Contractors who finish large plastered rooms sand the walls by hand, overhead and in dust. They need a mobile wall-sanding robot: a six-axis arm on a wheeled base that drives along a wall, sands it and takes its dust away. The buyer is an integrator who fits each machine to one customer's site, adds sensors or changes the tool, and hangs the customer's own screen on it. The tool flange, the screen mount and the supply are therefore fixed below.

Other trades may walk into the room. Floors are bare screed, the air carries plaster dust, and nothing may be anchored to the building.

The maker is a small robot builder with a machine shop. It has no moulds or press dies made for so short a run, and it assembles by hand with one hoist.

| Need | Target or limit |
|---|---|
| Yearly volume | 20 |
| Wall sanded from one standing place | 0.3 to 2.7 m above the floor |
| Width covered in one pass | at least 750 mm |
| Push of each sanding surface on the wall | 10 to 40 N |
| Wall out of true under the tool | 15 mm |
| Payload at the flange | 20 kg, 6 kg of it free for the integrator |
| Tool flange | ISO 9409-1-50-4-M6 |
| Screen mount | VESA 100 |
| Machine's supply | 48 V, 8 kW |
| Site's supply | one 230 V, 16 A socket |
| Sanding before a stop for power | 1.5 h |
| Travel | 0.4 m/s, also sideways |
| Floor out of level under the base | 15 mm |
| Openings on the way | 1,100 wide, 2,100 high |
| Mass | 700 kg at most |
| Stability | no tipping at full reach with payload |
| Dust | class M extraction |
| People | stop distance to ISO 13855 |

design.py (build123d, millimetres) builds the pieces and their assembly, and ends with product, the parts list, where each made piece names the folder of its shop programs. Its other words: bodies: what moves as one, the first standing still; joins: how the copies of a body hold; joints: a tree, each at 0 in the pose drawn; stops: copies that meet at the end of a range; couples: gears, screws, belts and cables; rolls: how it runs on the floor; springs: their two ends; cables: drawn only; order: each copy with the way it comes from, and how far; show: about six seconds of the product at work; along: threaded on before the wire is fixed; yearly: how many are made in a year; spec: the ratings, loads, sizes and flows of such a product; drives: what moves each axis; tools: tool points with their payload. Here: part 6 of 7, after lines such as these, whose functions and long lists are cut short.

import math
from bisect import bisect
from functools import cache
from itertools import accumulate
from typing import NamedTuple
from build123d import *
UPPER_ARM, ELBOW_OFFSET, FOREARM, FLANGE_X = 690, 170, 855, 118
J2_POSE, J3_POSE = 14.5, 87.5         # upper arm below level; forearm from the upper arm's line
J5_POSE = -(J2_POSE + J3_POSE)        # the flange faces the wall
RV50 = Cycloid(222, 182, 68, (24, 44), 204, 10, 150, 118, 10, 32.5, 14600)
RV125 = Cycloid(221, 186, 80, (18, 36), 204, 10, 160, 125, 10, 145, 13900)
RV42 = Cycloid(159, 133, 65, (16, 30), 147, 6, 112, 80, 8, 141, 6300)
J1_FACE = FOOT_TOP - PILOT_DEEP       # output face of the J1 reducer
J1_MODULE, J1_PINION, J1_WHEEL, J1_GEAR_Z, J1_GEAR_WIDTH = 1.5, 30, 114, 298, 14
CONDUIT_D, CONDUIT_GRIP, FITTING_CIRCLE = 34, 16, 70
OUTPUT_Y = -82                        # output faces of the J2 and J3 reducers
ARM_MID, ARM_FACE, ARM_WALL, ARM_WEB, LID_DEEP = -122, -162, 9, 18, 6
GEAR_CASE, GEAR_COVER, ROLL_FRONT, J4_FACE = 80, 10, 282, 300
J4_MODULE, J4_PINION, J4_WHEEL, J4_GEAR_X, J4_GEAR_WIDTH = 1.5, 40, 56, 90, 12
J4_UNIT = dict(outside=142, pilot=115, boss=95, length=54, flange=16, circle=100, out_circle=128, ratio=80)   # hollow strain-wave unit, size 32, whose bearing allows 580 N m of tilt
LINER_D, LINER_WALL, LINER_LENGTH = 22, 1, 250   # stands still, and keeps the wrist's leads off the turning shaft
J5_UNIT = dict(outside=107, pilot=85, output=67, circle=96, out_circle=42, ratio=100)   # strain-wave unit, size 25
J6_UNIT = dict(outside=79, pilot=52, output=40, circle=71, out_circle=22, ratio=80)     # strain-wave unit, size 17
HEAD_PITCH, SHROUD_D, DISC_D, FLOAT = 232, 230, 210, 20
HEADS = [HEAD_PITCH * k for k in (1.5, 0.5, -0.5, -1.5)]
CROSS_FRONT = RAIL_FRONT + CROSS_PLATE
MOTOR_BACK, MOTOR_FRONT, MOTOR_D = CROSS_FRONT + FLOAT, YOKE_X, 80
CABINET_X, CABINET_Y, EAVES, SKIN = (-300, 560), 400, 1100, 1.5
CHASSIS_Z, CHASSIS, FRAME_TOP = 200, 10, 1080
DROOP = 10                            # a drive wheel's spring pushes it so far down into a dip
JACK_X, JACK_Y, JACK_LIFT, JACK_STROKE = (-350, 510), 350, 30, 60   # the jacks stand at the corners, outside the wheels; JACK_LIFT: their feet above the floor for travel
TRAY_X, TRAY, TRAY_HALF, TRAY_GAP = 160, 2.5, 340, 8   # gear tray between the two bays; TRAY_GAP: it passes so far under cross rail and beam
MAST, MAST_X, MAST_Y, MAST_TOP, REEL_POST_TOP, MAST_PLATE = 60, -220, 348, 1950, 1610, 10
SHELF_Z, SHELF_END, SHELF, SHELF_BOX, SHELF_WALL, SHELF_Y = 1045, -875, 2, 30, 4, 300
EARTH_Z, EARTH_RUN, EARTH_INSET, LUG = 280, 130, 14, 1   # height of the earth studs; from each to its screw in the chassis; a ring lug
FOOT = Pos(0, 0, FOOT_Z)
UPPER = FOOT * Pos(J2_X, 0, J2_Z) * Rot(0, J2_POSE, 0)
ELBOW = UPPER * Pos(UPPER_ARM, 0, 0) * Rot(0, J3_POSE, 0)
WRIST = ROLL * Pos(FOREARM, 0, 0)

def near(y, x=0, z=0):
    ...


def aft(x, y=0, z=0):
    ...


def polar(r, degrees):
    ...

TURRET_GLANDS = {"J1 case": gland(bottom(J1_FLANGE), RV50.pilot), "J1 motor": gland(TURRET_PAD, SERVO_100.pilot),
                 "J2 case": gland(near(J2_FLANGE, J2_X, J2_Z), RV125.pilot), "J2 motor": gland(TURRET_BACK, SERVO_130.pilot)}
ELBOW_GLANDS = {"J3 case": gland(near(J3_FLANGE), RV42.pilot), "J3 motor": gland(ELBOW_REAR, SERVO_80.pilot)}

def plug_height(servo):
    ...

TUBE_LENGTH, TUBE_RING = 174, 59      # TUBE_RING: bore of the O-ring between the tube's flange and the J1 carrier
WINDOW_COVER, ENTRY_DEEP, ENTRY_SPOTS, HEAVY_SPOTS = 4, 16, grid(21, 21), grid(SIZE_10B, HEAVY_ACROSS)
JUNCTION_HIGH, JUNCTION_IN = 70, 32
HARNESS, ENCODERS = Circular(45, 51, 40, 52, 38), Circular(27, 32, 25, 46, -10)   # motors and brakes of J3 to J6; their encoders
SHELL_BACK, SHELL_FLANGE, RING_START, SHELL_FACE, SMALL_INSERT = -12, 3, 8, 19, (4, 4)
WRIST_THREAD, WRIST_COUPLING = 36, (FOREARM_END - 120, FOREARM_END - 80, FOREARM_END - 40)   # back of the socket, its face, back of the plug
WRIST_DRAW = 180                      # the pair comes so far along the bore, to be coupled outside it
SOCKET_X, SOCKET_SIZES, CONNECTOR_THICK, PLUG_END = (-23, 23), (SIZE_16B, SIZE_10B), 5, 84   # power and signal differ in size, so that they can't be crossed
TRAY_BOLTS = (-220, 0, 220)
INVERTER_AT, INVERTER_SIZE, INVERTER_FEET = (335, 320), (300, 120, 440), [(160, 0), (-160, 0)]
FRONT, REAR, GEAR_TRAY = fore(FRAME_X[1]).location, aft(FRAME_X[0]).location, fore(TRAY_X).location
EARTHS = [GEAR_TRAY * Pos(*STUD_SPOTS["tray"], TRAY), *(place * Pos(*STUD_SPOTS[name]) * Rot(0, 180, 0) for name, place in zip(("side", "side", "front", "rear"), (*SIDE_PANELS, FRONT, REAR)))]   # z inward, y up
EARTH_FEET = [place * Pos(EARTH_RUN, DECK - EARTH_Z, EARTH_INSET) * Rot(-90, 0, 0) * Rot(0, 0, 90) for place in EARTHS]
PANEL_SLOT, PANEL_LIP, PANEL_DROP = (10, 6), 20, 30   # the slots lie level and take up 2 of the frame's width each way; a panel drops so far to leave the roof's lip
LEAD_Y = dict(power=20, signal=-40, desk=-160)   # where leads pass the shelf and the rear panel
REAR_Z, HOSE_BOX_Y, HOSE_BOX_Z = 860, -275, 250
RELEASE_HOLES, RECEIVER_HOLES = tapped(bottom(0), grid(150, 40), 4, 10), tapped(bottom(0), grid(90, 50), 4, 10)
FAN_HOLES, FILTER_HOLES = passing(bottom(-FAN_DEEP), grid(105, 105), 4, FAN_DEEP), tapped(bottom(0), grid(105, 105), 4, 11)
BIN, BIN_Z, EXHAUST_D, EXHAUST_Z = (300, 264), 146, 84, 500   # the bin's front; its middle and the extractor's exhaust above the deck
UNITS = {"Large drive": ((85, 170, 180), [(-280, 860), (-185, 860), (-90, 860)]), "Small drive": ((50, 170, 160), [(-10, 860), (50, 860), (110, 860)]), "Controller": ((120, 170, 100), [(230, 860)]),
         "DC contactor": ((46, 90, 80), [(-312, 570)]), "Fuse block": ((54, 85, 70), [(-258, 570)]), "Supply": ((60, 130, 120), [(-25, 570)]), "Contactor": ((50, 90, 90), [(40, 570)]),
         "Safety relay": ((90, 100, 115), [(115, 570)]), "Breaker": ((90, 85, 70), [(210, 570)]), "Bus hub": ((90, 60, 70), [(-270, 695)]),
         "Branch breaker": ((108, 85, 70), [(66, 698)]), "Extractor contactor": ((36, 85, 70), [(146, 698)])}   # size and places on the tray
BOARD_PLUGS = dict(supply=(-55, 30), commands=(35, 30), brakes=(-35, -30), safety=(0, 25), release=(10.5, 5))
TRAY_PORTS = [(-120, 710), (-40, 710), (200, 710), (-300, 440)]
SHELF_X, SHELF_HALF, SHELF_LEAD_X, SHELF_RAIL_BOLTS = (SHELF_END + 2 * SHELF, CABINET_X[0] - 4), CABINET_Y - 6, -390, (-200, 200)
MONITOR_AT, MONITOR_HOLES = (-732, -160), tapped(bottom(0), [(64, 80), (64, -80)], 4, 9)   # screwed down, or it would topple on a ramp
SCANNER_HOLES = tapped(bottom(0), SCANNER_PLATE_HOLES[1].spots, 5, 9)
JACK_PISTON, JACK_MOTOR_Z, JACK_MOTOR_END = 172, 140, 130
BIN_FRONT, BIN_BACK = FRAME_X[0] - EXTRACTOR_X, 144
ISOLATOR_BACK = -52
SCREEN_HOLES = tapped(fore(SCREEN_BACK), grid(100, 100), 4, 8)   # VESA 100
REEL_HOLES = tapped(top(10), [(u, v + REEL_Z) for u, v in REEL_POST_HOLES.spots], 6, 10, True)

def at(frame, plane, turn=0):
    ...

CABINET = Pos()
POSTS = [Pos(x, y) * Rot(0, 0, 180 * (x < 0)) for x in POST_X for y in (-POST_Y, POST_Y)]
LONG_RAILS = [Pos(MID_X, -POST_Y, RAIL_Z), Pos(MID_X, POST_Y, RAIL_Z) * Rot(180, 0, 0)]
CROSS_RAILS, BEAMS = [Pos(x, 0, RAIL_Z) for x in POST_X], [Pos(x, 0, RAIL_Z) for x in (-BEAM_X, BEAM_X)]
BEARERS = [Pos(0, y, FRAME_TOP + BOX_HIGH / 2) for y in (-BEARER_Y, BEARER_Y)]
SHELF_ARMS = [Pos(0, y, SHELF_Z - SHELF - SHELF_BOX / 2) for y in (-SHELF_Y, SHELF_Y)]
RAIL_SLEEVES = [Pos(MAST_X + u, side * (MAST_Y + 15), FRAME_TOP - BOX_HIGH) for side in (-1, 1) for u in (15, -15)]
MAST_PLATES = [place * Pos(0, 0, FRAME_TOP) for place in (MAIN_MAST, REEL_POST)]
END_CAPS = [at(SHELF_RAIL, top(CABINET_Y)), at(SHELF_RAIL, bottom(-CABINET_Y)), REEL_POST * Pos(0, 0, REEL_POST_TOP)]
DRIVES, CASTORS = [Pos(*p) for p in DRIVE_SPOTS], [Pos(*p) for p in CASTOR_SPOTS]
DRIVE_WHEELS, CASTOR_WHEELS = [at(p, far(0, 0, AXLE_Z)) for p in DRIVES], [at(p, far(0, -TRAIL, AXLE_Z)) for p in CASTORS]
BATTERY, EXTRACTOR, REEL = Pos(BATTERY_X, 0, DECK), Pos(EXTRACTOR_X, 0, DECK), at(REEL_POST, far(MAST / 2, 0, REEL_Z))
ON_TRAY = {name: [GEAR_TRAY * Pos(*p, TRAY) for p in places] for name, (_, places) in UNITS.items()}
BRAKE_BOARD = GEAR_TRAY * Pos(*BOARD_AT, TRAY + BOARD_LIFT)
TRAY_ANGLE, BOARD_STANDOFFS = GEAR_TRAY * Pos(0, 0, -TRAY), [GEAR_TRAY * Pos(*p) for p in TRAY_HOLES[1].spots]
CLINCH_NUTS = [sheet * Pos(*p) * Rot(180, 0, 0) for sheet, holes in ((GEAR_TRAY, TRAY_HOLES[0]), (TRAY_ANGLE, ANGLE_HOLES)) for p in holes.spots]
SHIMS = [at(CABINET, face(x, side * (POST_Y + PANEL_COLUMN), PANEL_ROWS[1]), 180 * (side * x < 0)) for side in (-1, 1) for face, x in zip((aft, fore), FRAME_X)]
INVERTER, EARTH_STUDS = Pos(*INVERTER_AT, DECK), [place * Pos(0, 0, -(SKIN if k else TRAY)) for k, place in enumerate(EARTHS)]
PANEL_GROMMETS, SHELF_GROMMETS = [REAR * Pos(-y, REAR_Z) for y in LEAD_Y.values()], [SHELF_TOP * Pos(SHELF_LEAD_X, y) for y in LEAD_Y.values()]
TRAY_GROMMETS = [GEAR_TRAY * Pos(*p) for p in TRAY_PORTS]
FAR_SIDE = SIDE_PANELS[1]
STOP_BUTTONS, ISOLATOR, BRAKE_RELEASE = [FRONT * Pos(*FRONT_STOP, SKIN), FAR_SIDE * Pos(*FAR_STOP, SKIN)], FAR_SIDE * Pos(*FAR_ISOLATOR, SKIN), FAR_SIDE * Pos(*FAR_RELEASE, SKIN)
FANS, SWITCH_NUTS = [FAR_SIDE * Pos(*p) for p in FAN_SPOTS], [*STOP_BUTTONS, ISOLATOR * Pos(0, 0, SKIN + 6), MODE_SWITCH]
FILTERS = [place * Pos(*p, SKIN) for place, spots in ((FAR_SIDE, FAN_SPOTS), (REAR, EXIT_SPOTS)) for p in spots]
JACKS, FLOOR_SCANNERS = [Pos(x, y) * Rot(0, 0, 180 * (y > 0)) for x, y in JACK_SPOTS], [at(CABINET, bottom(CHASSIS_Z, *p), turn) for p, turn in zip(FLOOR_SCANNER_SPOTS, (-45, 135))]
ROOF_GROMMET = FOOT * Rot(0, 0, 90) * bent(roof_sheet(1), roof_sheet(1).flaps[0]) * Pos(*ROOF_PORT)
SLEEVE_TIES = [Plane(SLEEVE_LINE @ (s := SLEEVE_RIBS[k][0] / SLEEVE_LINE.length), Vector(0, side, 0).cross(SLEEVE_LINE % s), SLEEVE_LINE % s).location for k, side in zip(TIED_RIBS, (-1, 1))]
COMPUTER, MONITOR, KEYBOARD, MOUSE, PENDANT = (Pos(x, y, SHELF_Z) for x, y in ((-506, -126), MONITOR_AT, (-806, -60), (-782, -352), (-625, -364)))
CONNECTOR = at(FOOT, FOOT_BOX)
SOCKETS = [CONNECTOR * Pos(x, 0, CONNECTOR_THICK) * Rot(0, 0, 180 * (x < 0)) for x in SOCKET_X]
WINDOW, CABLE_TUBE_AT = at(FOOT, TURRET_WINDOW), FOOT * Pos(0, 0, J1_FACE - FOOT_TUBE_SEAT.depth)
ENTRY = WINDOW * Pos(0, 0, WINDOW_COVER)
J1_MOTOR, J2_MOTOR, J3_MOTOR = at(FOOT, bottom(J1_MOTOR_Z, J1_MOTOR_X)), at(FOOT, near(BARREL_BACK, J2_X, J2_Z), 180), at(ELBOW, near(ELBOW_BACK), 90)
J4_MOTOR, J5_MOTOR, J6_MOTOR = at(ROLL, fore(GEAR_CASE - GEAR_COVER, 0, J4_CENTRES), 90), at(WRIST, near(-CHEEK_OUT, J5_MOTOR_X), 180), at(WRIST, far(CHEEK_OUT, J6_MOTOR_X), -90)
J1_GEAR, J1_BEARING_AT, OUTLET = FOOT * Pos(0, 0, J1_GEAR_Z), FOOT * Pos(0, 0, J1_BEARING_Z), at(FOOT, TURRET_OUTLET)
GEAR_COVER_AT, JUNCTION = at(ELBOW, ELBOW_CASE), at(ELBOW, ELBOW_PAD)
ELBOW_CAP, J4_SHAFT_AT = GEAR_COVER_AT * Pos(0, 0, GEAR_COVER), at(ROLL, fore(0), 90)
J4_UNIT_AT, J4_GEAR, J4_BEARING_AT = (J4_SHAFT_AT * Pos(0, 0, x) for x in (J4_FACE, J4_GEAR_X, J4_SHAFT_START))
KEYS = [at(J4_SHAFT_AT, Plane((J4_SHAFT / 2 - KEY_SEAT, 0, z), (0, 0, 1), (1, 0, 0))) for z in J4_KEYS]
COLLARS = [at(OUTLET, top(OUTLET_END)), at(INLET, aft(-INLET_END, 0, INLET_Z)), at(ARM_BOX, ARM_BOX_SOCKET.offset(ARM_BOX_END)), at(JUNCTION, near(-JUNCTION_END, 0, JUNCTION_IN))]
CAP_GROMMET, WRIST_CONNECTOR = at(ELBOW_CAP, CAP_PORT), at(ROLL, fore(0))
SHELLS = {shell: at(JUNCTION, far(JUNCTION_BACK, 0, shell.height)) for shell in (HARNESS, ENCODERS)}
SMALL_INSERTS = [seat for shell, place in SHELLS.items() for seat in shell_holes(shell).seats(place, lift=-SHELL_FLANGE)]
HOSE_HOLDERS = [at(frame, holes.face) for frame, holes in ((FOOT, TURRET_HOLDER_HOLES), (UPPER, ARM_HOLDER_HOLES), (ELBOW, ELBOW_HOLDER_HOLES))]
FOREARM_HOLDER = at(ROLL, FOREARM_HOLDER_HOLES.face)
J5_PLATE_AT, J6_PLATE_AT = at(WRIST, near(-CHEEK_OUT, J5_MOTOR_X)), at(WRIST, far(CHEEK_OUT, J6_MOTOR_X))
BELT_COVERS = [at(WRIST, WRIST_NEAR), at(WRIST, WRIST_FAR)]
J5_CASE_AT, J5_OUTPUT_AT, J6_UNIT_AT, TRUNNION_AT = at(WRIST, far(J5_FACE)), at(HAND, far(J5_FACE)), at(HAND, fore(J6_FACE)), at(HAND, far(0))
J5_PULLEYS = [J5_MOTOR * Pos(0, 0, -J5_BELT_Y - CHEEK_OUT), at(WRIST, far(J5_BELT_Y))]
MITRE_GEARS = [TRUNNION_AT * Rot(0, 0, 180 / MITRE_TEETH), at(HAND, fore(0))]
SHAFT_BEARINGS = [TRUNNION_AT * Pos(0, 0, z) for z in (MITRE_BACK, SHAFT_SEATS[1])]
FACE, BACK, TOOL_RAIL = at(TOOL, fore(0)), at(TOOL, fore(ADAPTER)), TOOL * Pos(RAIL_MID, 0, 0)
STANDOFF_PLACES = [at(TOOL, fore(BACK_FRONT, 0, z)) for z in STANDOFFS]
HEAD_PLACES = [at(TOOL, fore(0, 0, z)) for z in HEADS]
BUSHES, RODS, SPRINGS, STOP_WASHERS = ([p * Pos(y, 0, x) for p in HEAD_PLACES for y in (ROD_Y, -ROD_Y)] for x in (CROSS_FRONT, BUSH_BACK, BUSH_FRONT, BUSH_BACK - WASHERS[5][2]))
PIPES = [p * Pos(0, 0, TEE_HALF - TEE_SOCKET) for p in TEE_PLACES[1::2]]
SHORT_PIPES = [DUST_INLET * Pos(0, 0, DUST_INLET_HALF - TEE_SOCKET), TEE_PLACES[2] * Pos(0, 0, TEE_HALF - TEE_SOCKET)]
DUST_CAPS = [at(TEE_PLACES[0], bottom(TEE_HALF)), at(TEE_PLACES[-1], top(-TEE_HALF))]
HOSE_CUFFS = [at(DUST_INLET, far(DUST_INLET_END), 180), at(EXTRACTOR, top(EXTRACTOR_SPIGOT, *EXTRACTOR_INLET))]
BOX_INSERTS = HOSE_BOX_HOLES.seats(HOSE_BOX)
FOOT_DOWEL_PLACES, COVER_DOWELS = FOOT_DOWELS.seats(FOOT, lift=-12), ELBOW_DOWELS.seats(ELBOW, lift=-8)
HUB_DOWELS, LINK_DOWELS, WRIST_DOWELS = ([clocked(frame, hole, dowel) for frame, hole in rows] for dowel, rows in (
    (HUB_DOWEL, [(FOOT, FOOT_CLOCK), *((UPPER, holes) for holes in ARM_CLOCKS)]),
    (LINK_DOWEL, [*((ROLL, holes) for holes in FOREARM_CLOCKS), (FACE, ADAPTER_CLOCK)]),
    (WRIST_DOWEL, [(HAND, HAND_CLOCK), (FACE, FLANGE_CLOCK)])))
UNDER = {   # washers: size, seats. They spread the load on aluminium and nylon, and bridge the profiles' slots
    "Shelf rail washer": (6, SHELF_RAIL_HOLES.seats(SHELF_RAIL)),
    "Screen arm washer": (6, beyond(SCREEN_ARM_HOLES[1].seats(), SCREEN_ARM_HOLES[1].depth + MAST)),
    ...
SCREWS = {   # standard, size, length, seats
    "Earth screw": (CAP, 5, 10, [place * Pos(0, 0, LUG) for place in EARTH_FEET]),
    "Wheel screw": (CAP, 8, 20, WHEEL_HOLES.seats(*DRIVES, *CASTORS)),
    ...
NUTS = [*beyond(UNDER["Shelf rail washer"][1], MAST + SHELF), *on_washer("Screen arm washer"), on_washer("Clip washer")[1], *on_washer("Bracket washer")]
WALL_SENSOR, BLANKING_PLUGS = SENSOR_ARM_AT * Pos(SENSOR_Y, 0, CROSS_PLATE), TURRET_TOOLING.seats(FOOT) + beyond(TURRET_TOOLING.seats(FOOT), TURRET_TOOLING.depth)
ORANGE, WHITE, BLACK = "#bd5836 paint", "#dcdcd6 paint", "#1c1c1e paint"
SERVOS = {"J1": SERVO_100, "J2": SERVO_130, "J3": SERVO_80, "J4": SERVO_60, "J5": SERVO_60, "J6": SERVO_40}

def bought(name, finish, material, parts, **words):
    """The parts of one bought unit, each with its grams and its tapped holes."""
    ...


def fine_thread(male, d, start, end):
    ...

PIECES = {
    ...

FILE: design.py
    **bought("lockable isolator switch, one pole 48 V DC 300 A with an 80 A fuse on its second load stud, and two poles 230 V 16 A", "#c0281e plastic", "PC", {"Isolator": 560}, threads=fine_thread(True, 22, -SKIN, 12)),
    **bought("key switch 22 mm, run and teach, two channels 24 V", "black plastic", "PC", {"Mode switch": 70}, threads=fine_thread(True, 22, 0, -14)),
    **bought("safety radio receiver 24 V 3 W, two-channel stop and enable outputs, reset output and CAN bus", "#d8b020 plastic", "PC", {"Radio receiver": (350, RECEIVER_HOLES)}),
    **bought("axial fan 120 x 38 mm 24 V 12 W, 250 m3/h", "black plastic", "PA6", {"Fan": 300}),
    **bought("cabinet filter 150 x 150 with G4 mat, IP54", "#c9cbcc plastic", "ABS", {"Filter frame": (190, FILTER_HOLES)}), **bought("cabinet filter 150 x 150 with G4 mat, IP54", "white fabric", "felt", {"Filter mat": 6}),
    **bought("lock nut M22 x 1.5", "black plastic", "PA6", {"Switch nut": 3}, threads=fine_thread(False, 22, -SKIN, -SKIN - 6)),
    **bought("end cap for 60 x 60 profile", "black plastic", "PA6", {"End cap": 16}),
    **bought("laser scanner 6 W, power over Ethernet", BLACK, "aluminium", {"Scanner": (900, SCANNER_HOLES)}),
    **bought("tower computer 230 V 300 W", "#1c1c1e plastic", "steel", {"Computer": 7000}),
    **bought("monitor 20 inch 25 W, USB-C", "black plastic", "ABS", {"Monitor": (3200, MONITOR_HOLES)}),
    **bought("USB keyboard", "black plastic", "ABS", {"Keyboard": 550}), **bought("USB mouse", "black plastic", "ABS", {"Mouse": 90}),
    **bought("safety radio pendant with emergency stop, three-position enabling switch, reset, start and jog keys, and a pull-off 24 V charging lead", "#a8262a plastic", "ABS", {"Pendant": 420}),
    **bought("touch screen 24 inch 30 W, USB-C, VESA 100", "#2a2c2e plastic", "ABS", {"Touch screen": (5200, SCREEN_HOLES)}),
    **bought("monitor arm VESA 100, joints locked", BLACK, "aluminium", {"Screen arm": 1900}),
    **bought("cable reel with slip ring, friction brake, thermal cut-out and 25 m of charging lead 230 V 16 A", BLACK, "steel", {"Reel spindle": (900, REEL_HOLES), "Reel drum": 5500}),
    **bought("corrugated hose 84 x 74", "#74787c plastic", "PVC", {"Hose": 1100}), **bought("corrugated conduit 54 x 42 with funnel cuff", "black plastic", "PA6", {"Sleeve": 260}),
}

# ================================================================ The product: bodies, joins and joints
PAD_PARTS = ("Pad boss", "Pad joint", "Pad", "Pad foam", "Sanding disc")
COUNT = {name: len(places) for name, places in {
    "Post": POSTS, "Long rail": LONG_RAILS, "Rail sleeve": RAIL_SLEEVES, "Fan": FANS, "Cross rail": CROSS_RAILS, "Beam": BEAMS, "Bearer": BEARERS, "Mast plate": MAST_PLATES, "Shelf arm": SHELF_ARMS,
    "Board standoff": BOARD_STANDOFFS, "Clinch nut": CLINCH_NUTS, **{name: row[1] for name, row in UNDER.items()},
    "Panel grommet": PANEL_GROMMETS, "Shelf grommet": SHELF_GROMMETS, "Tray grommet": TRAY_GROMMETS, "Foot dowel": FOOT_DOWEL_PLACES, "Panel shim": SHIMS, "Small insert": SMALL_INSERTS, "Key": KEYS,
    "Belt cover": BELT_COVERS, "Standoff": STANDOFF_PLACES, "Dust pipe": PIPES, "Shaft bearing inner": SHAFT_BEARINGS, "Shaft bearing outer": SHAFT_BEARINGS, "Switch nut": SWITCH_NUTS, **ON_TRAY,
    "Hub dowel": HUB_DOWELS, "Link dowel": LINK_DOWELS, "Wrist dowel": WRIST_DOWELS, "Blanking plug": BLANKING_PLUGS, "Conduit clamp": COLLARS, "Hose holder": HOSE_HOLDERS, "Hose cuff": HOSE_CUFFS,
    "Short pipe": SHORT_PIPES, "Dust cap": DUST_CAPS, "Sleeve tie": SLEEVE_TIES, "Filter frame": FILTERS, "Filter mat": FILTERS, "Jack": JACKS, "Jack foot": JACKS, "Floor scanner": FLOOR_SCANNERS,
    **dict.fromkeys(("Linear bush", "Guide rod", "Float spring", "Stop washer"), RODS),
    **dict.fromkeys(("Cross plate", "Dust tee", "Head motor", "Head rotor", "Spindle", "Yoke", "Shroud", "Brush skirt", *PAD_PARTS), HEADS),
    **{name: row[3] for name, row in SCREWS.items()}}.items()}
HEAD_NUMBERS, JACK_NUMBERS = range(1, len(HEADS) + 1), range(1, len(JACKS) + 1)


def every(*names):
    """All copies of these pieces; the name of a copy or a group stands for itself."""
    return [copy for name in names for copy in ([f"{name}-{k + 1}" for k in range(COUNT.get(name, 1))] if name in PIECES else [name])]


def share(k, *names, parts=len(HEADS)):
    """The copies that belong to the k-th head."""
    return [copy for name in names for copy in every(name)[(k - 1) * COUNT[name] // parts:k * COUNT[name] // parts]]


def point(frame, *local):
    return [round(v, 4) for v in (frame * Pos(*local or (0, 0, 0))).position]


def way(frame, *local):
    return [round(v, 6) for v in (frame * Pos(*local or (0, 0, 1))).position - frame.position]


def motor(joint):
    return f"{joint} stator", f"{joint} brake", f"{joint} encoder"


BODIES = {
    "cabinet": every("Chassis plate"),
    **{f"{kind.lower()} {part} {k}": [f"{kind} {part}-{k}"] for kind in ("Drive", "Castor") for part in ("fork", "wheel") for k in (1, 2)},
    **{f"drive head {k}": [f"Drive head-{k}"] for k in (1, 2)}, **{f"jack foot {k}": [f"Jack foot-{k}"] for k in JACK_NUMBERS},
    "reel": every("Reel drum"), "bin": every("Dust bin"),
    "turret": every("Turret", "J1 case", "Lip seal", *motor("J1"), "J1 case screw", "J1 motor screw", "Turret plug", "Turret outlet", "Outlet screw", "J2 case", "J2 case screw", *motor("J2"), "J2 motor screw",
                    *(f"{name} ring" for name in TURRET_GLANDS), "Window cover", "Window screw", "Cable entry", "Entry screw",
                    "J1 bearing outer", "Blanking plug", "Conduit clamp-1", "Hose holder-1", *share(1, "Holder screw")),
    "J1 input": every("J1 input sleeve", "J1 wheel", "J1 wheel screw", "J1 bearing inner"),
    "J1 rotor": every("J1 rotor", "J1 pinion", "J1 set screw"),
    "J2 rotor": every("J2 rotor", "J2 input gear", "J2 input screw"),
    "upper arm": every("Upper arm", "J2 carrier", "J3 carrier", "J2 output screw", "J3 output screw", "Arm plug", "Shoulder lid", "Elbow lid", "Lid screw", "Side plate", "Side plate screw", "Arm inlet", "Arm box",
                       "Inlet screw", "Shoulder strap", "Inner strap", "Outer strap", "J2 output washer", "J3 output washer", "J2 output ring", "J3 output ring",
                       "Hub dowel-2", "Hub dowel-3", "Conduit clamp-2", "Conduit clamp-3", "Hose holder-2", *share(2, "Holder screw")),
    "elbow": every("Elbow housing", "J3 case", "J3 case screw", *motor("J3"), "J3 motor screw", "J4 circular spline", "J4 case screw", "Gear cover", "Cover dowel", "Cover diamond pin", "Gear cover screw", "J4 bearing outer",
                   *motor("J4"), "J4 motor screw", "Elbow cap", "Cap screw", "Junction box", "Junction screw", *(f"{name} ring" for name in ELBOW_GLANDS), "Elbow plug", "Liner flange", "J4 liner", "Liner screw",
                   "Cap grommet", "Conduit clamp-4", "Harness socket", "Harness plug", "Feedback socket", "Feedback plug", "Small insert", "Harness screw", "Elbow tie", "Hose holder-3", *share(3, "Holder screw")),
    "J3 rotor": every("J3 rotor", "J3 input gear", "J3 input screw"),
    "J4 input": every("J4 shaft", "Key", "J4 wheel", "J4 wheel set screw", "J4 wave generator", "J4 bearing inner"),
    "J4 rotor": every("J4 rotor", "J4 pinion", "J4 set screw"),
    "forearm": every("Forearm", "J4 flexspline", "J4 output screw", "Wrist housing", "Wrist screw", *motor("J5"), *motor("J6"), "J5 motor plate", "J6 motor plate", "J5 motor screw", "J6 motor screw", "J5 plate screw",
                     "J6 plate screw", "J5 circular spline", "J5 case screw", "Cheek bearing outer", "J5 belt", "J6 belt", "Belt cover", "Belt cover screw",
                     "Liner bush", "Link dowel-1", "Link dowel-2", "Wrist socket", "Wrist plug", "Forearm holder", *share(4, "Holder screw")),
    "J5 rotor": every("J5 rotor", "J5 pulley-1", "J5 pulley screw-1"),
    "J5 input": every("J5 wave generator", "J5 pulley-2", "J5 pulley screw-2"),
    "J6 rotor": every("J6 rotor", "J6 pulley-1", "J6 pulley screw-1"),
    "wrist": every("Wrist body", "J5 flexspline", "J5 output screw", "Trunnion", "Trunnion screw", "Cheek bearing inner", "Shaft bearing outer", "J6 circular spline", "J6 case screw", "Wrist dowel-1"),
    "cross shaft": every("Cross shaft", "J6 pulley-2", "J6 pulley screw-2", "Mitre gear-1", "Mitre screw-1", "Shaft bearing inner"),
    "J6 input": every("J6 wave generator", "Mitre gear-2", "Mitre screw-2"),
    "tool": every("Tool flange", "J6 flexspline", "Flange screw", "Flange dowel", "Adapter", "Adapter screw", "Back plate", "Back plate screw", "Standoff", "Standoff screw", "Spindle driver", "Tool socket",
                  "Tool box screw", "Tool rail", "Rail screw", "Top guard", "Bottom guard", "Guard screw", "Cross plate", "Cross plate screw", "Sensor arm", "Wall sensor", "Sensor screw", "Linear bush", "Bush screw",
                  "Float spring", "Dust tee", "Dust pipe", "Dust cap", "Tee screw", "Rail washer", "Cross plate washer", *(f"Insert-{len(BOX_INSERTS) + k}" for k in HEAD_NUMBERS),
                  "Short pipe", "Dust inlet", "Hose cuff-1", "Link dowel-3", "Wrist dowel-2"),
    **{f"head {k}": share(k, "Yoke", "Head motor", "Head motor screw", "Guide rod", "Rod screw", "Stop washer", "Stop screw", "Shroud", "Shroud screw", "Brush skirt") for k in HEAD_NUMBERS},
    **{f"pad {k}": share(k, "Spindle", "Head rotor", *PAD_PARTS, "Pad screw", "Keeper washer", "Keeper screw") for k in HEAD_NUMBERS}}


def joined(how, one, *others):
    return [[one, other, how] for other in every(*others)]


EARTHED = every("Gear tray", "Side panel", "Far panel", "Front panel", "Rear panel")
TRAY_NUTS, ANGLE_NUTS = every("Clinch nut")[:-len(TRAY_BOLTS)], every("Clinch nut")[-len(TRAY_BOLTS):]
DUST_LINE = ["Dust cap-2", "Dust tee-4", "Dust pipe-2", "Dust tee-3", "Short pipe-2", "Dust inlet-1", "Short pipe-1", "Dust tee-2", "Dust pipe-1", "Dust tee-1", "Dust cap-1"]   # from below
JOINS = [
    *joined("weld", "Chassis plate-1", "Post"), *joined("weld", "Arm plate-1", "Bearer"),
    *(join for k in (1, 2) for join in (*joined("weld", f"Long rail-{k}", f"Post-{k}", f"Post-{k + 2}", "Beam", f"Mast plate-{k}"), *joined("weld", f"Cross rail-{k}", f"Post-{2 * k - 1}", f"Post-{2 * k}"),
                                        *joined("weld", f"Bearer-{k}", "Beam"), *joined("weld", f"Long rail-{k}", *share(k, "Rail sleeve", parts=2)))),
    *joined("weld", "Cross rail-1", "Shelf arm"),
    *joined("press", "Shelf rail-1", "End cap-1", "End cap-2"), *joined("press", "Reel post-1", "End cap-3"), *joined("press", "Arm plate-1", "Foot dowel"),
    *joined("press", "Gear tray-1", *TRAY_NUTS, "Board standoff"), *joined("press", "Tray angle-1", *ANGLE_NUTS), *([sheet, f"Earth stud-{k}", "press"] for k, sheet in enumerate(EARTHED, 1)),
    *joined("glue", "Hose box-1", "Hose"), *joined("press", "Liner flange-1", "J4 liner"),
    *joined("press", "Hose box-1", *(f"Insert-{k + 1}" for k in range(len(BOX_INSERTS)))), *joined("press", "Junction box-1", "Small insert"),   # these inserts, and those of the dust tees, are melted in
    *joined("press", "Hose-1", "Sleeve"), *joined("glue", "Hose-1", "Hose tape"),
    *joined("press", "Plug-1", "Socket"), *joined("press", "Signal plug-1", "Signal socket"),   # each plug is pushed on and locked by its socket's lever
    *([name, "Shelf-1", "rests"] for name in every("Computer", "Keyboard", "Mouse", "Pendant")),
    *joined("tie", "Upper arm-1", "Shoulder strap", "Inner strap", "Outer strap"), *joined("tie", "Elbow housing-1", "Elbow tie"), *joined("tie", "Sleeve-1", "Sleeve tie"),
    *joined("press", "Turret-1", "Lip seal", "J1 bearing outer", "Blanking plug"), *joined("press", "J1 input sleeve-1", "J1 bearing inner"),
    *joined("press", "Elbow housing-1", "Cover dowel", "Cover diamond pin"), *joined("press", "Gear cover-1", "J4 bearing outer"), *joined("press", "J4 shaft-1", "J4 bearing inner"), *joined("press", "J4 flexspline-1", "Liner bush"),
    *joined("press", "Wrist housing-1", "Cheek bearing outer"), *joined("press", "Trunnion-1", "Cheek bearing inner", "Shaft bearing outer"), *joined("press", "Cross shaft-1", "Shaft bearing inner"),
    *joined("press", "Foot-1", "Hub dowel-1"), *joined("press", "Upper arm-1", "Hub dowel-2", "Hub dowel-3"), *joined("press", "Forearm-1", "Link dowel-1", "Link dowel-2", "Wrist socket"),
    *joined("press", "Wrist body-1", "Wrist dowel-1"), *joined("press", "Tool flange-1", "Wrist dowel-2", "Flange dowel"), *joined("press", "Adapter-1", "Link dowel-3"),
    *joined("press", "Elbow cap-1", "Cap grommet"), *([collar, f"Conduit clamp-{k}", "clamp"] for k, collar in enumerate(every("Turret outlet", "Arm inlet", "Arm box", "Junction box"), 1)),
    *([spigot, f"Hose cuff-{k}", "clamp"] for k, spigot in enumerate(every("Dust inlet", "Dust extractor"), 1)),
    *(join for k in HEAD_NUMBERS for join in (*joined("glue", f"Shroud-{k}", f"Brush skirt-{k}"), *joined("press", f"Dust tee-{k}", f"Insert-{len(BOX_INSERTS) + k}"))),
    *([lower, upper, "glue"] for lower, upper in zip(DUST_LINE, DUST_LINE[1:]))]


def hinge(name, on, moves, place, axis=(0, 0, 1), span=(), pose=0, **words):
    """span: the axis's range from the controller's zero; pose: where it stands as drawn."""
    return {"name": name, "type": "hinge", "on": on, "moves": moves, "at": point(place), "axis": way(place, *axis), **({"range": [end - pose for end in span]} if span else {}), **words}


def slide(name, on, moves, place, span, **words):
    return {"name": name, "type": "slide", "on": on, "moves": moves, "at": point(place), "axis": way(place), "range": list(span), **words}


X, Y = (1, 0, 0), (0, 1, 0)

# The ranges are the arm's own. The controller keeps it out of the cabinet, the mast and the touch screen (J2 past 67 degrees back), and within the slack of the tool's lead and hose.
# The cabinet travels with the arm drawn in. The arm reaches out only when the load switches report all four jacks down, which stand 860 apart along it and 700 across.
# The drives' safely limited speed holds J1 to J3 to 60 degrees a second and the wrist to 180; J1 to J3 ramp at 90 degrees a second squared at most. Stretched out with its payload,
#   the arm then overturns with 990 N m by weight, 180 by its swing and 190 by J2's ramp: 1360 against the 2100 that the 622 kg hold sideways, 2460 to the rear and 2790 to the front.
#   A stop by the brakes gives 61 J; it takes 109 to tip it sideways, 190 to the rear and 280 to the front.
#   The reducers' bearings then see 1140 of 1764 N m at J1, 300 of 580 at J4 and 48 of 64 at J6.
JOINTS = [
    hinge("J1", "cabinet", "turret", FOOT * Pos(0, 0, J1_FACE), span=(-170, 170)),
    hinge("J2", "turret", "upper arm", UPPER * Pos(0, OUTPUT_Y, 0), Y, (-175, 30), J2_POSE),
    hinge("J3", "upper arm", "elbow", ELBOW * Pos(0, OUTPUT_Y, 0), Y, (-60, 173), J3_POSE),
    hinge("J4", "elbow", "forearm", J4_UNIT_AT, span=(-180, 180)),
    hinge("J5", "forearm", "wrist", WRIST, Y, (-135, 135), J5_POSE),
    hinge("J6", "wrist", "tool", J6_UNIT_AT, span=(-360, 360)),
    *(hinge(name, on, name, place, axis) for name, on, place, axis in (
        ("J1 input", "turret", J1_GEAR, (0, 0, 1)), ("J1 rotor", "turret", J1_MOTOR, (0, 0, -1)), ("J2 rotor", "turret", J2_MOTOR, (0, 0, -1)), ("J3 rotor", "elbow", J3_MOTOR, (0, 0, -1)),
        ("J4 input", "elbow", J4_GEAR, (0, 0, 1)), ("J4 rotor", "elbow", J4_MOTOR, (0, 0, 1)), ("J5 input", "forearm", J5_PULLEYS[1], (0, 0, 1)), ("J5 rotor", "forearm", J5_MOTOR, (0, 0, -1)),
        ("J6 input", "wrist", MITRE_GEARS[1], (0, 0, 1)), ("cross shaft", "wrist", MITRE_GEARS[0], (0, 0, 1)), ("J6 rotor", "forearm", J6_MOTOR, (0, 0, 1)))),
    *(slide(f"float {k}", "tool", f"head {k}", place * Pos(0, 0, CROSS_FRONT), (-FLOAT, 0)) for k, place in enumerate(HEAD_PLACES, 1)),
    *(hinge(f"spindle {k}", f"head {k}", f"pad {k}", place * Pos(0, 0, MOTOR_FRONT)) for k, place in enumerate(HEAD_PLACES, 1)),
    *(slide(f"jack {k}", "cabinet", f"jack foot {k}", place * Pos(0, 0, JACK_MOTOR_Z), (-JACK_STROKE, 0)) for k, place in enumerate(JACKS, 1)),
    *(slide(f"droop {k}", "cabinet", f"drive head {k}", place * Pos(0, 0, CHASSIS_Z), (-DROOP, 0)) for k, place in enumerate(DRIVES, 1)),
    *(hinge(f"steer {k}", f"drive head {k}", f"drive fork {k}", place * Pos(0, 0, CHASSIS_Z - 20), span=(-100, 100)) for k, place in enumerate(DRIVES, 1)),
    *(hinge(f"travel {k}", f"drive fork {k}", f"drive wheel {k}", place) for k, place in enumerate(DRIVE_WHEELS, 1)),
    *(hinge(f"swivel {k}", "cabinet", f"castor fork {k}", place * Pos(0, 0, CHASSIS_Z - 20)) for k, place in enumerate(CASTORS, 1)),
    *(hinge(f"castor {k}", f"castor fork {k}", f"castor wheel {k}", place) for k, place in enumerate(CASTOR_WHEELS, 1)),
    hinge("reel", "cabinet", "reel", REEL, holds_by=["Reel spindle-1", "Reel drum-1"]),
    slide("bin", "cabinet", "bin", at(EXTRACTOR, aft(0, 0, BIN_Z)), (0, BIN_BACK - BIN_FRONT + 10), comes_out=True, holds_by=["Dust extractor-1", "Dust bin-1"])]


def couple(follows, drive, *between, **words):
    return {"follows": follows, "drive": drive, "between": every(*between), **words}


COUPLES = [
    couple("J1 input", "J1", "J1 input sleeve", "J1 carrier", ratio=-RV50.ratio, unit=True), couple("J1 rotor", "J1 input", "J1 pinion", "J1 wheel", ratio=-J1_WHEEL / J1_PINION),
    couple("J2 rotor", "J2", "J2 input gear", "J2 carrier", ratio=RV125.ratio, unit=True), couple("J3 rotor", "J3", "J3 input gear", "J3 carrier", ratio=-RV42.ratio, unit=True),
    couple("J4 input", "J4", "J4 wave generator", "J4 flexspline", ratio=-J4_UNIT["ratio"], unit=True), couple("J4 rotor", "J4 input", "J4 pinion", "J4 wheel", ratio=-J4_WHEEL / J4_PINION),
    couple("J5 input", "J5", "J5 wave generator", "J5 flexspline", ratio=-J5_UNIT["ratio"], unit=True), couple("J5 rotor", "J5 input", "J5 pulley-1", "J5 pulley-2", belt="J5 belt-1"),
    couple("J6 input", "J6", "J6 wave generator", "J6 flexspline", ratio=-J6_UNIT["ratio"], unit=True), couple("cross shaft", "J6 input", "Mitre gear-1", "Mitre gear-2", ratio=-1),
    couple("J6 rotor", "cross shaft", "J6 pulley-1", "J6 pulley-2", belt="J6 belt-1")]
GEARING = {"J1": (RV50.ratio * J1_WHEEL / J1_PINION, 0.78, 490, 1225, 200), "J2": (RV125.ratio, 0.8, 1225, 2700, 175), "J3": (RV42.ratio, 0.8, 412, 1029, 190),
           "J4": (J4_UNIT["ratio"] * J4_WHEEL / J4_PINION, 0.58, 153, 247, 320), "J5": (J5_UNIT["ratio"], 0.68, 87, 204, 356),
           "J6": (J6_UNIT["ratio"], 0.72, 29, 55, 450)}   # ratio, efficiency, the reducer's rated N m, the lesser peak of motor and reducer, the degrees a second that they could give; the limits above hold in use
MOTORS = [
    *({"joint": joint, "by": every(f"{joint} stator", f"{joint} rotor"), "rated": min(int(SERVOS[joint].torque * ratio * efficiency), rated), "peak": peak, "speed": speed, "brake": True,
       **({"with": "J5"} if joint == "J6" else {})} for joint, (ratio, efficiency, rated, peak, speed) in GEARING.items()),
    *({"joint": f"spindle {k}", "by": share(k, "Head motor", "Head rotor"), "rated": 2.5, "peak": 5, "speed": 5700} for k in HEAD_NUMBERS),
    *({"joint": f"steer {k}", "by": [f"Drive head-{k}", f"Drive fork-{k}"], "rated": 40, "peak": 80, "speed": 90} for k in (1, 2)),
    *({"joint": f"jack {k}", "by": [f"Jack-{k}", f"Jack foot-{k}"], "rated": 2000, "peak": 5000, "speed": 30, "brake": True} for k in JACK_NUMBERS),
    *({"joint": f"travel {k}", "by": [f"Drive fork-{k}", f"Drive wheel-{k}"], "rated": 45, "peak": 110, "speed": 380, "brake": True} for k in (1, 2))]


# ================================================================ The product: order of assembly
def put(place, travel, *names):
    """Pieces that come in along the place's z; from its other side if the travel is negative."""
    return [{"put": every(*names), "from": way(place, 0, 0, math.copysign(1, travel)), "travel": abs(travel)}]


def drive(*names):
    """Screws: one step for all that point the same way."""
    steps = {}
    for copy in every(*names):
        name, number = copy.rsplit("-", 1)
        _, _, length, seats = SCREWS[name]
        steps.setdefault((name, *way(seats[int(number) - 1])), (seats[int(number) - 1], length + 4, []))[2].append(copy)
    return [step for seat, travel, copies in steps.values() for step in put(seat, travel, *copies)]


def drive_each(*names):
    """Screws that each have their own way in."""
    return [step for copy in every(*names) for step in drive(copy)]


def group(name, place, travel, first, *steps):
    """Built aside on its first pieces, then put as one."""
    return [{"group": name, "steps": [{"put": every(*first)}, *sum(steps, [])]}, *put(place, travel, "@" + name)]


def laid(how, *names):
    return [{"put": [copy], "in_place": how} for copy in every(*names)]


def servo(joint):
    return *motor(joint), f"{joint} rotor"


def slip(*names):
    """Washers, one step each kind."""
    return [step for name in names for step in put(UNDER[name][1][0], 6, name)]


def stud(sheet):
    """An earth stud is pressed in from the sheet's far face."""
    k = EARTHED.index(sheet)
    return put(EARTHS[k], -16, f"Earth stud-{k + 1}") + put(EARTHS[k], 14, f"Earth lug-{k + 1}") + put(EARTHS[k], 14, f"Earth nut-{k + 1}")


def panel(name, outward, *steps):
    """It is fitted out on the bench, and lifted under the roof's lip."""
    return [*group(name.lower(), UP, 0, [name], stud(f"{name}-1"), *steps)[:1], {"put": ["@" + name.lower()], "path": [[0, 0, -PANEL_DROP], way(outward, 0, 0, 80)]}]


def filters(place, *numbers):
    return [step for k in numbers for step in put(place, 10, f"Filter frame-{k}", f"Filter mat-{k}")]


def nuts(*numbers):
    return put(NUTS[numbers[0] - 1], 20, *(f"Nut-{k}" for k in numbers))


def head(k):
    place = HEAD_PLACES[k - 1]
    return [*put(place, 100, *share(k, "Float spring")),
            *group(f"head {k}", place, 130, [f"Yoke-{k}"], put(place, -30, *share(k, "Head motor", "Head rotor")), drive(*share(k, "Head motor screw")), put(place, 130, f"Shroud-{k}"),
                   drive(*share(k, "Shroud screw")), put(place, 25, f"Spindle-{k}"), put(place, 6, f"Keeper washer-{k}"), drive(f"Keeper screw-{k}"), put(place, 20, f"Brush skirt-{k}")),
            *drive(*share(k, "Rod screw")), *put(place, 25, *share(k, *PAD_PARTS)), *drive(*share(k, "Pad screw"))]


UP, NEAR_SIDE = CABINET, near(0).location
ORDER = sum([
    [{"put": ["Chassis plate-1"]}], *(put(UP, 100, name) for name in ("Post", "Long rail", "Rail sleeve", "Cross rail", "Beam", "Bearer", "Arm plate", "Mast plate")), put(REAR, 20, "Shelf arm"),
    group("gear tray", GEAR_TRAY, 460, ["Gear tray"], put(GEAR_TRAY, -14, *TRAY_NUTS, "Board standoff"), stud("Gear tray-1"), put(GEAR_TRAY, 10, "Tray grommet"), put(GEAR_TRAY, 20, *UNITS), drive("Unit screw"),
          put(GEAR_TRAY, 10, "Brake board"), drive("Board screw")),
    drive("Tray screw"), group("tray angle", REAR, 50, ["Tray angle"], put(GEAR_TRAY, -14, *ANGLE_NUTS)), drive("Angle screw"),
    put(UP, 20, "Floor grommet"), put(REAR, 420, "Dust extractor", "Dust bin"), put(UP, 45, "Hose cuff-2"), *(put(UP, 20, f"Earth lug-{len(EARTHS) + k + 1}") for k in range(len(EARTHS))), drive_each("Earth screw"),
    put(FRONT, 400, "Battery"), drive_each(*every("Deck screw")[:-len(INVERTER_FEET)]), put(NEAR_SIDE, -150, "Inverter"), drive_each(*every("Deck screw")[-len(INVERTER_FEET):]),
    *(put(UP, -150, *(f"{part}-{k}" for part in ("Drive mount", "Drive head", "Wheel spring", "Drive fork", "Drive wheel"))) for k in (1, 2)),
    *(put(UP, -150, f"Castor mount-{k}", f"Castor fork-{k}", f"Castor wheel-{k}") for k in (1, 2)), drive("Wheel screw"),
    *(put(UP, -20, f"Jack-{k}", f"Jack foot-{k}") for k in JACK_NUMBERS), put(UP, -CHASSIS_Z, "Jack screw"), put(UP, -20, "Floor scanner"), drive("Floor scanner screw"), put(REAR, 130, "Sill"), drive("Sill screw"),
    put(UP, 100, "Mast", "Reel post"), drive_each("Long mast bolt"),
    [{"put": [bolt], "path": [[0, 0, -125], [0, 120 * side, 0]]} for bolt, side in zip(every("Short mast bolt"), (-1, -1, 1, 1))],   # in under the long rail
    *(put(UP, MAST_TOP - EAVES + 40, f"{side} roof") for side in ("Front", "Far", "Rear", "Near")), drive("Roof screw"), put(ROOF_GROMMET, 10, "Roof grommet"), panel("Side panel", NEAR_SIDE),
    panel("Far panel", FAR_SIDE, put(FAR_SIDE, 50, "Stop button-2"), put(FAR_SIDE, -50, "Switch nut-2"), put(FAR_SIDE, -35, "Isolator"), put(FAR_SIDE, 35, "Switch nut-3"), put(FAR_SIDE, 20, "Brake release"),
          put(FAR_SIDE, 50, "Mode switch"), put(FAR_SIDE, -50, "Switch nut-4"), put(FAR_SIDE, 20, "Radio receiver"),
          filters(FAR_SIDE, 1, 2), put(FAR_SIDE, -10, "Fan"), drive("Fan screw", "Release screw", "Receiver screw")),
    [{"put": [shim], "path": [way(place, -PANEL_LIP - 5, 0, 0), way(place, 0, 0, 40)]} for shim, place in zip(every("Panel shim"), SHIMS)], drive("Side panel screw"), put(UP, 20, "Foot dowel"),
    group("base", UP, 30, ["Turret"], put(UP, -170, "Lip seal"), put(UP, -45, "J1 case ring"),
          group("J1 reducer", UP, -180, ["J1 case", "J1 carrier", "J1 input sleeve"], put(UP, 15, "J1 wheel"), drive("J1 wheel screw"), put(UP, 15, "J1 bearing inner", "J1 bearing outer"),
                group("cable tube", UP, -TUBE_LENGTH, ["Cable tube"], put(UP, TUBE_LENGTH, "Tube ring"))), drive("J1 case screw", "Turret plug"),
          group("foot", UP, -70, ["Foot"], put(UP, 20, "Hub dowel-1")), drive("J1 carrier screw"), group("connectors", CONNECTOR, 20, ["Connector plate"], put(CONNECTOR, 20, "Socket", "Signal socket"), drive("Socket screw")), drive("Connector plate screw")),
    drive("Foot bolt"),
    put(UP, 6, "J1 motor ring"), group("J1 motor", UP, 70, servo("J1"), put(J1_MOTOR, 50, "J1 pinion"), drive("J1 set screw")), drive("J1 motor screw"), put(OUTLET, 10, "Turret outlet"), drive("Outlet screw"),
    put(WINDOW, 10, "Window cover"), drive("Window screw"), put(WINDOW, 10, "Cable entry"), drive("Entry screw"),
    put(NEAR_SIDE, 10, *share(1, "Blanking plug", parts=2)), put(FAR_SIDE, 10, *share(2, "Blanking plug", parts=2)),
    put(NEAR_SIDE, 35, "J2 case ring"), put(NEAR_SIDE, 130, "J2 case", "J2 carrier", "J2 input gear"), drive("J2 case screw"), put(NEAR_SIDE, -6, "J2 motor ring"), put(NEAR_SIDE, -70, *servo("J2")), drive("J2 motor screw", "J2 input screw"),
    group("upper arm", NEAR_SIDE, 20, ["Upper arm"], put(NEAR_SIDE, -10, "J2 output ring", "J3 output ring"), put(FAR_SIDE, 20, "Hub dowel-2", "Hub dowel-3")), slip("J2 output washer"), drive("J2 output screw"),
    group("elbow", NEAR_SIDE, -20, ["Elbow housing"], put(NEAR_SIDE, 30, "J3 case ring"), put(NEAR_SIDE, 100, "J3 case", "J3 carrier", "J3 input gear"), drive("J3 case screw"),
          put(NEAR_SIDE, -6, "J3 motor ring"), put(NEAR_SIDE, -50, *servo("J3")), drive("J3 motor screw", "J3 input screw", "Elbow plug"),
          group("forearm", J4_UNIT_AT, 60, ["Forearm"], put(J4_UNIT_AT, -20, "Link dowel-1"), put(J4_UNIT_AT, 20, "Link dowel-2"),
                group("J4 reducer", J4_UNIT_AT, -20, ["J4 circular spline", "J4 flexspline", "J4 wave generator"], put(J4_UNIT_AT, 12, "Liner bush")), drive("J4 output screw")), drive("J4 case screw"),
          group("J4 shaft", J4_UNIT_AT, -220, ["J4 shaft"], put(KEYS[0], 10, "Key-1"), put(J4_UNIT_AT, 200, "J4 wheel"), drive("J4 wheel set screw"), put(KEYS[1], 10, "Key-2"),
                put(J4_UNIT_AT, -12, "J4 bearing inner", "J4 bearing outer")), put(GEAR_COVER_AT, 15, "Cover dowel", "Cover diamond pin"),
          group("gear cover", GEAR_COVER_AT, 40, ["Gear cover"], put(GEAR_COVER_AT, 40, *servo("J4")), drive("J4 motor screw"), put(J4_MOTOR, 30, "J4 pinion"), drive("J4 set screw")), drive("Gear cover screw"),
          group("liner", ELBOW_CAP, LINER_LENGTH, ["Liner flange"], put(ELBOW_CAP, -20, "J4 liner")), drive("Liner screw")),
    slip("J3 output washer"), drive("J3 output screw", "Arm plug"),
    # The wrist hangs in a sling before the forearm's mouth. The socket is drawn out on its service loop and the wrist's plug is screwed on; then the pair goes down the bore ahead of the wrist.
    group("wrist connector", J4_UNIT_AT, WRIST_DRAW, ["Wrist socket"], put(J4_UNIT_AT, 20, "Wrist plug"))[:1],
    group("wrist", J4_UNIT_AT, WRIST_DRAW, ["Wrist housing"], group("wrist body", J4_UNIT_AT, 130, ["Wrist body"], put(NEAR_SIDE, 12, "Wrist dowel-1")),
          put(NEAR_SIDE, 35, "J5 circular spline", "J5 flexspline", "J5 wave generator"), drive("J5 case screw", "J5 output screw"),
          group("J6 reducer", J6_UNIT_AT, 80, ["J6 circular spline", "J6 flexspline", "J6 wave generator"], put(J6_UNIT_AT, -25, "Mitre gear-2"), drive("Mitre screw-2")), drive("J6 case screw"),
          group("trunnion", TRUNNION_AT, 65, ["Trunnion"], put(TRUNNION_AT, -15, "Shaft bearing inner-1", "Shaft bearing outer-1"), put(TRUNNION_AT, 60, "Cross shaft"),
                put(TRUNNION_AT, 35, "Shaft bearing inner-2", "Shaft bearing outer-2"), put(TRUNNION_AT, -25, "Mitre gear-1"), drive("Mitre screw-1"), put(TRUNNION_AT, -55, "Cheek bearing inner", "Cheek bearing outer")),
          drive("Trunnion screw"),
          *(group(f"{joint} motor", place, 125, [f"{joint} motor plate"], put(place, -35, *servo(joint)), drive(f"{joint} motor screw"), put(place, 25, f"{joint} pulley-1"), drive(f"{joint} pulley screw-1"))
            + drive(f"{joint} plate screw") + put(place, 25, f"{joint} pulley-2") + drive(f"{joint} pulley screw-2") + laid("wound", f"{joint} belt") for joint, place in (("J5", J5_PLATE_AT), ("J6", J6_PLATE_AT))),
          group("tool flange", FACE, 10, ["Tool flange"], put(FACE, -12, "Wrist dowel-2"), put(FACE, 15, "Flange dowel")), drive("Flange screw"))[:1],
    put(J4_UNIT_AT, WRIST_DRAW, "@wrist connector", "@wrist"),
    drive_each("Wrist screw"), *(put(place, 40, f"Belt cover-{k}") for k, place in enumerate(BELT_COVERS, 1)), drive("Belt cover screw"),
    put(ELBOW_CAP, 15, "Elbow cap"), put(CAP_GROMMET, 12, "Cap grommet"),
    group("junction box", JUNCTION, 15, ["Junction box"], put(FAR_SIDE, 6, "Small insert"), put(FAR_SIDE, 20, "Harness socket", "Feedback socket"), drive("Harness screw")),
    drive("Cap screw", "Junction screw"), put(FAR_SIDE, 15, "Harness plug", "Feedback plug"),
    put(NEAR_SIDE, 15, "Shoulder lid", "Elbow lid", "Side plate"), drive("Lid screw", "Side plate screw"), put(NEAR_SIDE, 15, "Arm inlet", "Arm box"), drive("Inlet screw"), laid("tied", "Shoulder strap", "Inner strap", "Outer strap", "Elbow tie"),
    *(put(collar, 20, f"Conduit clamp-{k}") for k, collar in enumerate(COLLARS, 1)), put(FAR_SIDE, 10, "Hose holder"), put(FOREARM_HOLDER, 10, "Forearm holder"), drive("Holder screw"),
    put(FACE, 15, "Adapter"), drive("Adapter screw"), put(FACE, 20, "Link dowel-3"),
    group("back plate", FACE, 15, ["Back plate"], put(FACE, 10, "Standoff", "Spindle driver", "Tool socket"), drive("Standoff screw", "Tool box screw")), drive("Back plate screw"),
    group("tool rail", FACE, 60, ["Tool rail"], put(FACE, 10, "Cross plate"), group("sensor", FACE, 10, ["Sensor arm"], put(FACE, 10, "Wall sensor"), drive("Sensor screw")), slip("Cross plate washer"), drive("Cross plate screw"),
          group("dust line", FAR_SIDE, 20, DUST_LINE[:1], *(put(UP, 20, copy) for copy in DUST_LINE[1:]), put(NEAR_SIDE, 12, *(f"Insert-{len(BOX_INSERTS) + k}" for k in HEAD_NUMBERS)), put(FAR_SIDE, 45, "Hose cuff-1")),
          drive("Tee screw"), *(put(FACE, 60, f"Linear bush-{k}", f"Guide rod-{k}") for k, _ in enumerate(RODS, 1)), drive("Bush screw"), put(FACE, -5, "Stop washer"), drive("Stop screw"),
          put(UP, 10, "Top guard"), put(UP, -10, "Bottom guard"), drive("Guard screw")),
    slip("Rail washer"), drive("Rail screw"), *map(head, HEAD_NUMBERS),
    panel("Front panel", FRONT, put(FRONT, 50, "Stop button-1"), put(FRONT, -50, "Switch nut-1")),
    group("rear panel", REAR, 60, ["Rear panel"], stud("Rear panel-1"), put(REAR, 10, "Panel grommet"), put(REAR, -15, "Lead gland"), put(REAR, 15, "Gland nut"), filters(REAR, 3, 4), drive("Filter screw"),
          group("hose box", REAR, 10, ["Hose box"], put(REAR, -12, *(f"Insert-{k + 1}" for k in range(len(BOX_INSERTS))))), drive("Hose box screw")), drive("End panel screw"),
    group("shelf", UP, 40, ["Shelf"], put(UP, 10, "Shelf grommet"), put(REAR, 10, "Shelf rail"), slip("Shelf rail washer"), drive("Shelf rail bolt"), nuts(1, 2),
          *(put(END_CAPS[k - 1], 15, f"End cap-{k}") for k in (1, 2))), drive("Shelf screw"),
    put(CONNECTOR, 20, "Plug", "Signal plug"), put(UP, 15, "End cap-3"), put(REEL, 10, "Reel spindle", "Reel drum"), slip("Reel washer"), drive("Reel bolt"),
    put(UP, 10, "Scanner plate"), drive("Scanner plate screw"), put(UP, 15, "Scanner"), drive("Scanner screw"), put(NEAR_SIDE, 10, "Mast bracket"), drive("Bracket bolt"), slip("Bracket washer"), nuts(6, 7),
    put(REAR, 10, "Screen arm"), drive("Screen arm bolt"), slip("Screen arm washer"), nuts(3, 4), put(REAR, 10, "Touch screen"), drive("Screen screw"),
    put(UP, 45, "Hose"), put(FRONT, 130, "Hose clip"), put(NEAR_SIDE, 5, "Clip washer-1"), drive("Clip bolt"), put(NEAR_SIDE, -25, "Clip washer-2"), nuts(5), put(FRONT, 40, "Sleeve"), laid("tied", "Sleeve tie"), laid("wound", "Hose tape"),
    put(UP, 20, "Computer", "Monitor", "Keyboard", "Mouse", "Pendant"), drive("Monitor screw")], [])


# ================================================================ The product: cables
def via(body, frame, *points):
    """Stations of a cable on one body: x, y, z and, where it is fixed, the direction."""
    return [(body, Vector(point(frame, *p[:3])), Vector(way(frame, *p[3:])).normalized() if p[3:] else None) for p in points]


def aimed(stations):
    """Gives each station without a direction that of the circle through it and its neighbours."""
    spots = [s[1] for s in stations]
    return [(body, p, given or ((p - a) / (p - a).length ** 2 + (b - p) / (b - p).length ** 2).normalized()) for (body, p, given), a, b in zip(stations, [None, *spots], [*spots[1:], None])]


def strand(trunk, radius, angle):
    """One cable of a bundle: it keeps its place beside the trunk's centre line."""
    side, stations = Vector(1, 2, 3), []
    for body, p, ahead in aimed(trunk):
        side = (side - ahead * side.dot(ahead)).normalized()
        u, v = polar(radius, angle)
        stations.append((body, p + side * u + ahead.cross(side) * v, ahead))
    return stations


def back(stations):
    return [(body, p, ahead and -ahead) for body, p, ahead in stations[::-1]]


def cable(d, *runs, finish="black rubber"):
    return {"d": d, "finish": finish, "through": [[body, [round(v, 2) for v in p], [round(v, 3) for v in ahead]] for body, p, ahead in aimed(sum(runs, []))]}


def coil(body, frame, radius, start, end, turns):
    """A helix about the frame's z, which begins on its +x."""
    rise = (end - start) / turns
    return via(body, frame, *((u, v, start + k * rise / 4, -v, u, rise / (2 * math.pi)) for k in range(4 * turns + 1) for u, v in [polar(radius, 90 * k)]))


def service_loop(angle):
    """Spare length behind the wrist's socket: a lead swings out to the forearm's wall, winds twice along it and comes back to the axis."""
    start, end = J4_FACE + 4, WRIST_COUPLING[0]
    steps = [(k / 16, 0.095 * math.sin(math.pi * k / 8)) for k in range(17)]   # the turns lie closest in the middle
    spots = [(*polar(WRIST_BUNDLE + (LOOP_R - WRIST_BUNDLE) * math.sin(math.pi * t), angle + 720 * (t - ease)), start + (end - start) * (t + ease)) for t, ease in steps]
    return via("forearm", WRIST_CONNECTOR, (*spots[0], 0, 0, 1), *spots[1:-1], (*spots[-1], 0, 0, 1))


def indoors(*points):
    return via("cabinet", CABINET, *points)


def terminal(name, side, u=0, k=0):
    """Leaves a unit on the gear tray by its upper (1) or lower (-1) terminals."""
    _, high, deep = UNITS[name][0]
    return via("cabinet", ON_TRAY[name][k], (u, side * 0.26 * high, deep, 0, 0, 1))


def inverter_terminal(x, y=0):
    return via("cabinet", INVERTER, (x, y, INVERTER_SIZE[2], 0, 0, -1))


def isolator_terminal(x, y=0):
    return via("cabinet", ISOLATOR, (x, y, ISOLATOR_BACK, 0, 0, -1))


def earth_strap(k):
    """From a sheet's stud to the chassis, with a loop that lets the panel be lifted away."""
    return cable(5, via("cabinet", EARTHS[k], (0, 20, 2.7, 0, 1, 0), (36, 62, 10, 1, 0, 0), (72, 20, EARTH_INSET, 0, -1, 0)), via("cabinet", EARTH_FEET[k], (0, 20, 2.7, 0, -1, 0)), finish=GREEN)


def through_entry(k):
    return via("turret", ENTRY, *((*ENTRY_SPOTS[k], z, 0, 0, 1) for z in (-WINDOW_COVER, ENTRY_DEEP)))


def board_terminal(name):
    return via("cabinet", BRAKE_BOARD, (*BOARD_PLUGS[name], 11.6, 0, 0, 1))


def jumper(d, start, end, finish="black rubber"):
    """A bow in front of the gear tray."""
    a, b = start[0][1], end[0][1]
    across = Vector(0, b.Y - a.Y, b.Z - a.Z)
    lift, run = max(a.X, b.X) + 4 * d + 8, min(across.length / 2, 6 * d + 16)
    bow = [a + across.normalized() * run, b - across.normalized() * run][:1 + (across.length > 2 * run + 1)]
    return cable(d, start, indoors(*((lift, p.Y, p.Z, *across) for p in bow)), back(end), finish=finish)


def out_of_cabinet(port, lead, shelf=True):
    """Through the gear tray and the rear panel, and up through the shelf."""
    (y, z), exit_y = TRAY_PORTS[port], LEAD_Y[lead]
    return indoors((TRAY_X + 200, y, z, -1, 0, 0), (TRAY_X - 10, y, z, -1, 0, 0), (-75, (y + exit_y) / 2, REAR_Z - 10), (CABINET_X[0] + 20, exit_y, REAR_Z, -1, 0, 0), (CABINET_X[0] - 10, exit_y, REAR_Z, -1, 0, 0),
                   *[(SHELF_LEAD_X, exit_y, REAR_Z + 90, 0, 0, 1), (SHELF_LEAD_X, exit_y, SHELF_Z + 10, 0, 0, 1)] * shelf)


def to_plug(k):
    return indoors((SHELF_LEAD_X + 36, list(LEAD_Y.values())[k], 1215)) + via("cabinet", SOCKETS[k], (0, 0, PLUG_END, 0, 0, -1))


def motor_plug(body, place, size, signal):
    reach = size.square / 2 + plug_height(size) / (3 if signal else 1)
    return via(body, place, (reach, 0, -size.length * (0.91 if signal else 0.715), -1, 0, 0))


def computer_port(x, z):
    return via("cabinet", COMPUTER, (x + 20, 250, z - 10), (x, 200, z, 0, -1, 0))


def shell_end(signal, plug):
    """The back of a socket in the junction box, or of its plug."""
    shell = (HARNESS, ENCODERS)[signal]
    return via("elbow", SHELLS[shell], (0, 0, shell.length if plug else SHELL_BACK, 0, 0, 1))


def to_far_panel(d, start, rise, angle, bend, switch, depth):
    """From a unit, by way of rise, through the gear tray and round a bend to the back of a switch."""
    return cable(d, start, indoors(*rise), strand(DESK_PORT, 12, angle)[:2], indoors(bend), via("cabinet", switch, (0, 0, -depth, 0, 0, 1)))


LOOP_R, WRIST_BUNDLE = 28, 4.5   # the service loop's radius; that of the four leads' centres about the middle of their bundle
UP_THE_FOOT = via("cabinet", FOOT, (-76, 0, 94, 1, 0, 0), (0, 0, 165, 0, 0, 1), (0, 0, 240, 0, 0, 1)) + via("turret", FOOT, (0, 0, 336, 0, 0, 1))
SHOULDER_CONDUIT = (via("turret", COLLARS[0], (0, 0, -CONDUIT_GRIP, 0, 0, 1), (0, 0, 0, 0, 0, 1)) + via("turret", CABINET, (100, -186, 1596)) + via("upper arm", CABINET, (176, -220, 1672))
                    + via("upper arm", COLLARS[1], (0, 0, 0, 0, 0, -1), (0, 0, -CONDUIT_GRIP, 0, 0, -1)))   # 345 between its collars; J2's range needs 342 at bends of three diameters
ELBOW_CONDUIT = (via("upper arm", COLLARS[2], (0, 0, -CONDUIT_GRIP, 0, 0, 1), (0, 0, 0, 0, 0, 1)) + via("upper arm", CABINET, (878, -250, 1392, -0.5, -0.7, -0.6))
                 + via("elbow", CABINET, (890, -328, 1306, 0.65, -0.35, -0.75), (1030, -218, 1266, -0.05, 0.95, 0.4), (1064, -126, 1274, 0.65, 0.7, -0.2))
                 + via("elbow", COLLARS[3], (0, 0, 0, 0, 0, -1), (0, 0, -CONDUIT_GRIP, 0, 0, -1)))   # 686 between its collars; J3 at -60 needs 666
ALONG_THE_ARM = (via("turret", FOOT, (26, 3, 386, 1, 0, 0.9), (60, -30, 402, 0.25, -1, 0)) + SHOULDER_CONDUIT[1:-1]
                 + via("upper arm", UPPER, (112, -194, 0, 1, 0.15, 0), (143, -160, 0, 0.3, 1, 0), (186, ARM_MID, 0, 1, 0, 0), (550, ARM_MID, 0, 1, 0, 0), (591, -156, 0, 0.2, -1, 0), (630, -191, -6, 1, -0.05, -0.4))
                 + ELBOW_CONDUIT[1:-1] + via("elbow", JUNCTION, (0, 10, JUNCTION_IN, 0, 1, 0)))
IN_THE_BOX = [[], via("elbow", JUNCTION, (0, 49, 11, 0, 0.55, -1))]   # the power leads run straight on, the encoders' turn down
# The service loop holds 190 to spare. It takes J4's twist, and lets the wrist's connector be drawn 180, which brings its ring 100 out of the forearm and the wrist 180 off it.
DOWN_THE_FOREARM = via("elbow", ELBOW, (150, 150, 262, -1, -0.2, -0.3), (70, 112, 200), (31, 44, ELBOW_OFFSET, 0, -1, 0), (31, 27, ELBOW_OFFSET, 0, -1, 0), (58, 0, ELBOW_OFFSET, 1, 0, 0), (190, 0, ELBOW_OFFSET, 1, 0, 0))
INTO_THE_WRIST = via("forearm", WRIST_CONNECTOR, (0, 0, WRIST_COUPLING[2], 0, 0, 1))
MOTOR_LEADS = {"J1": 10, "J2": 11, "J3": 8, "J4": 6, "J5": 6, "J6": 5}   # power and brake; each encoder's lead is 4
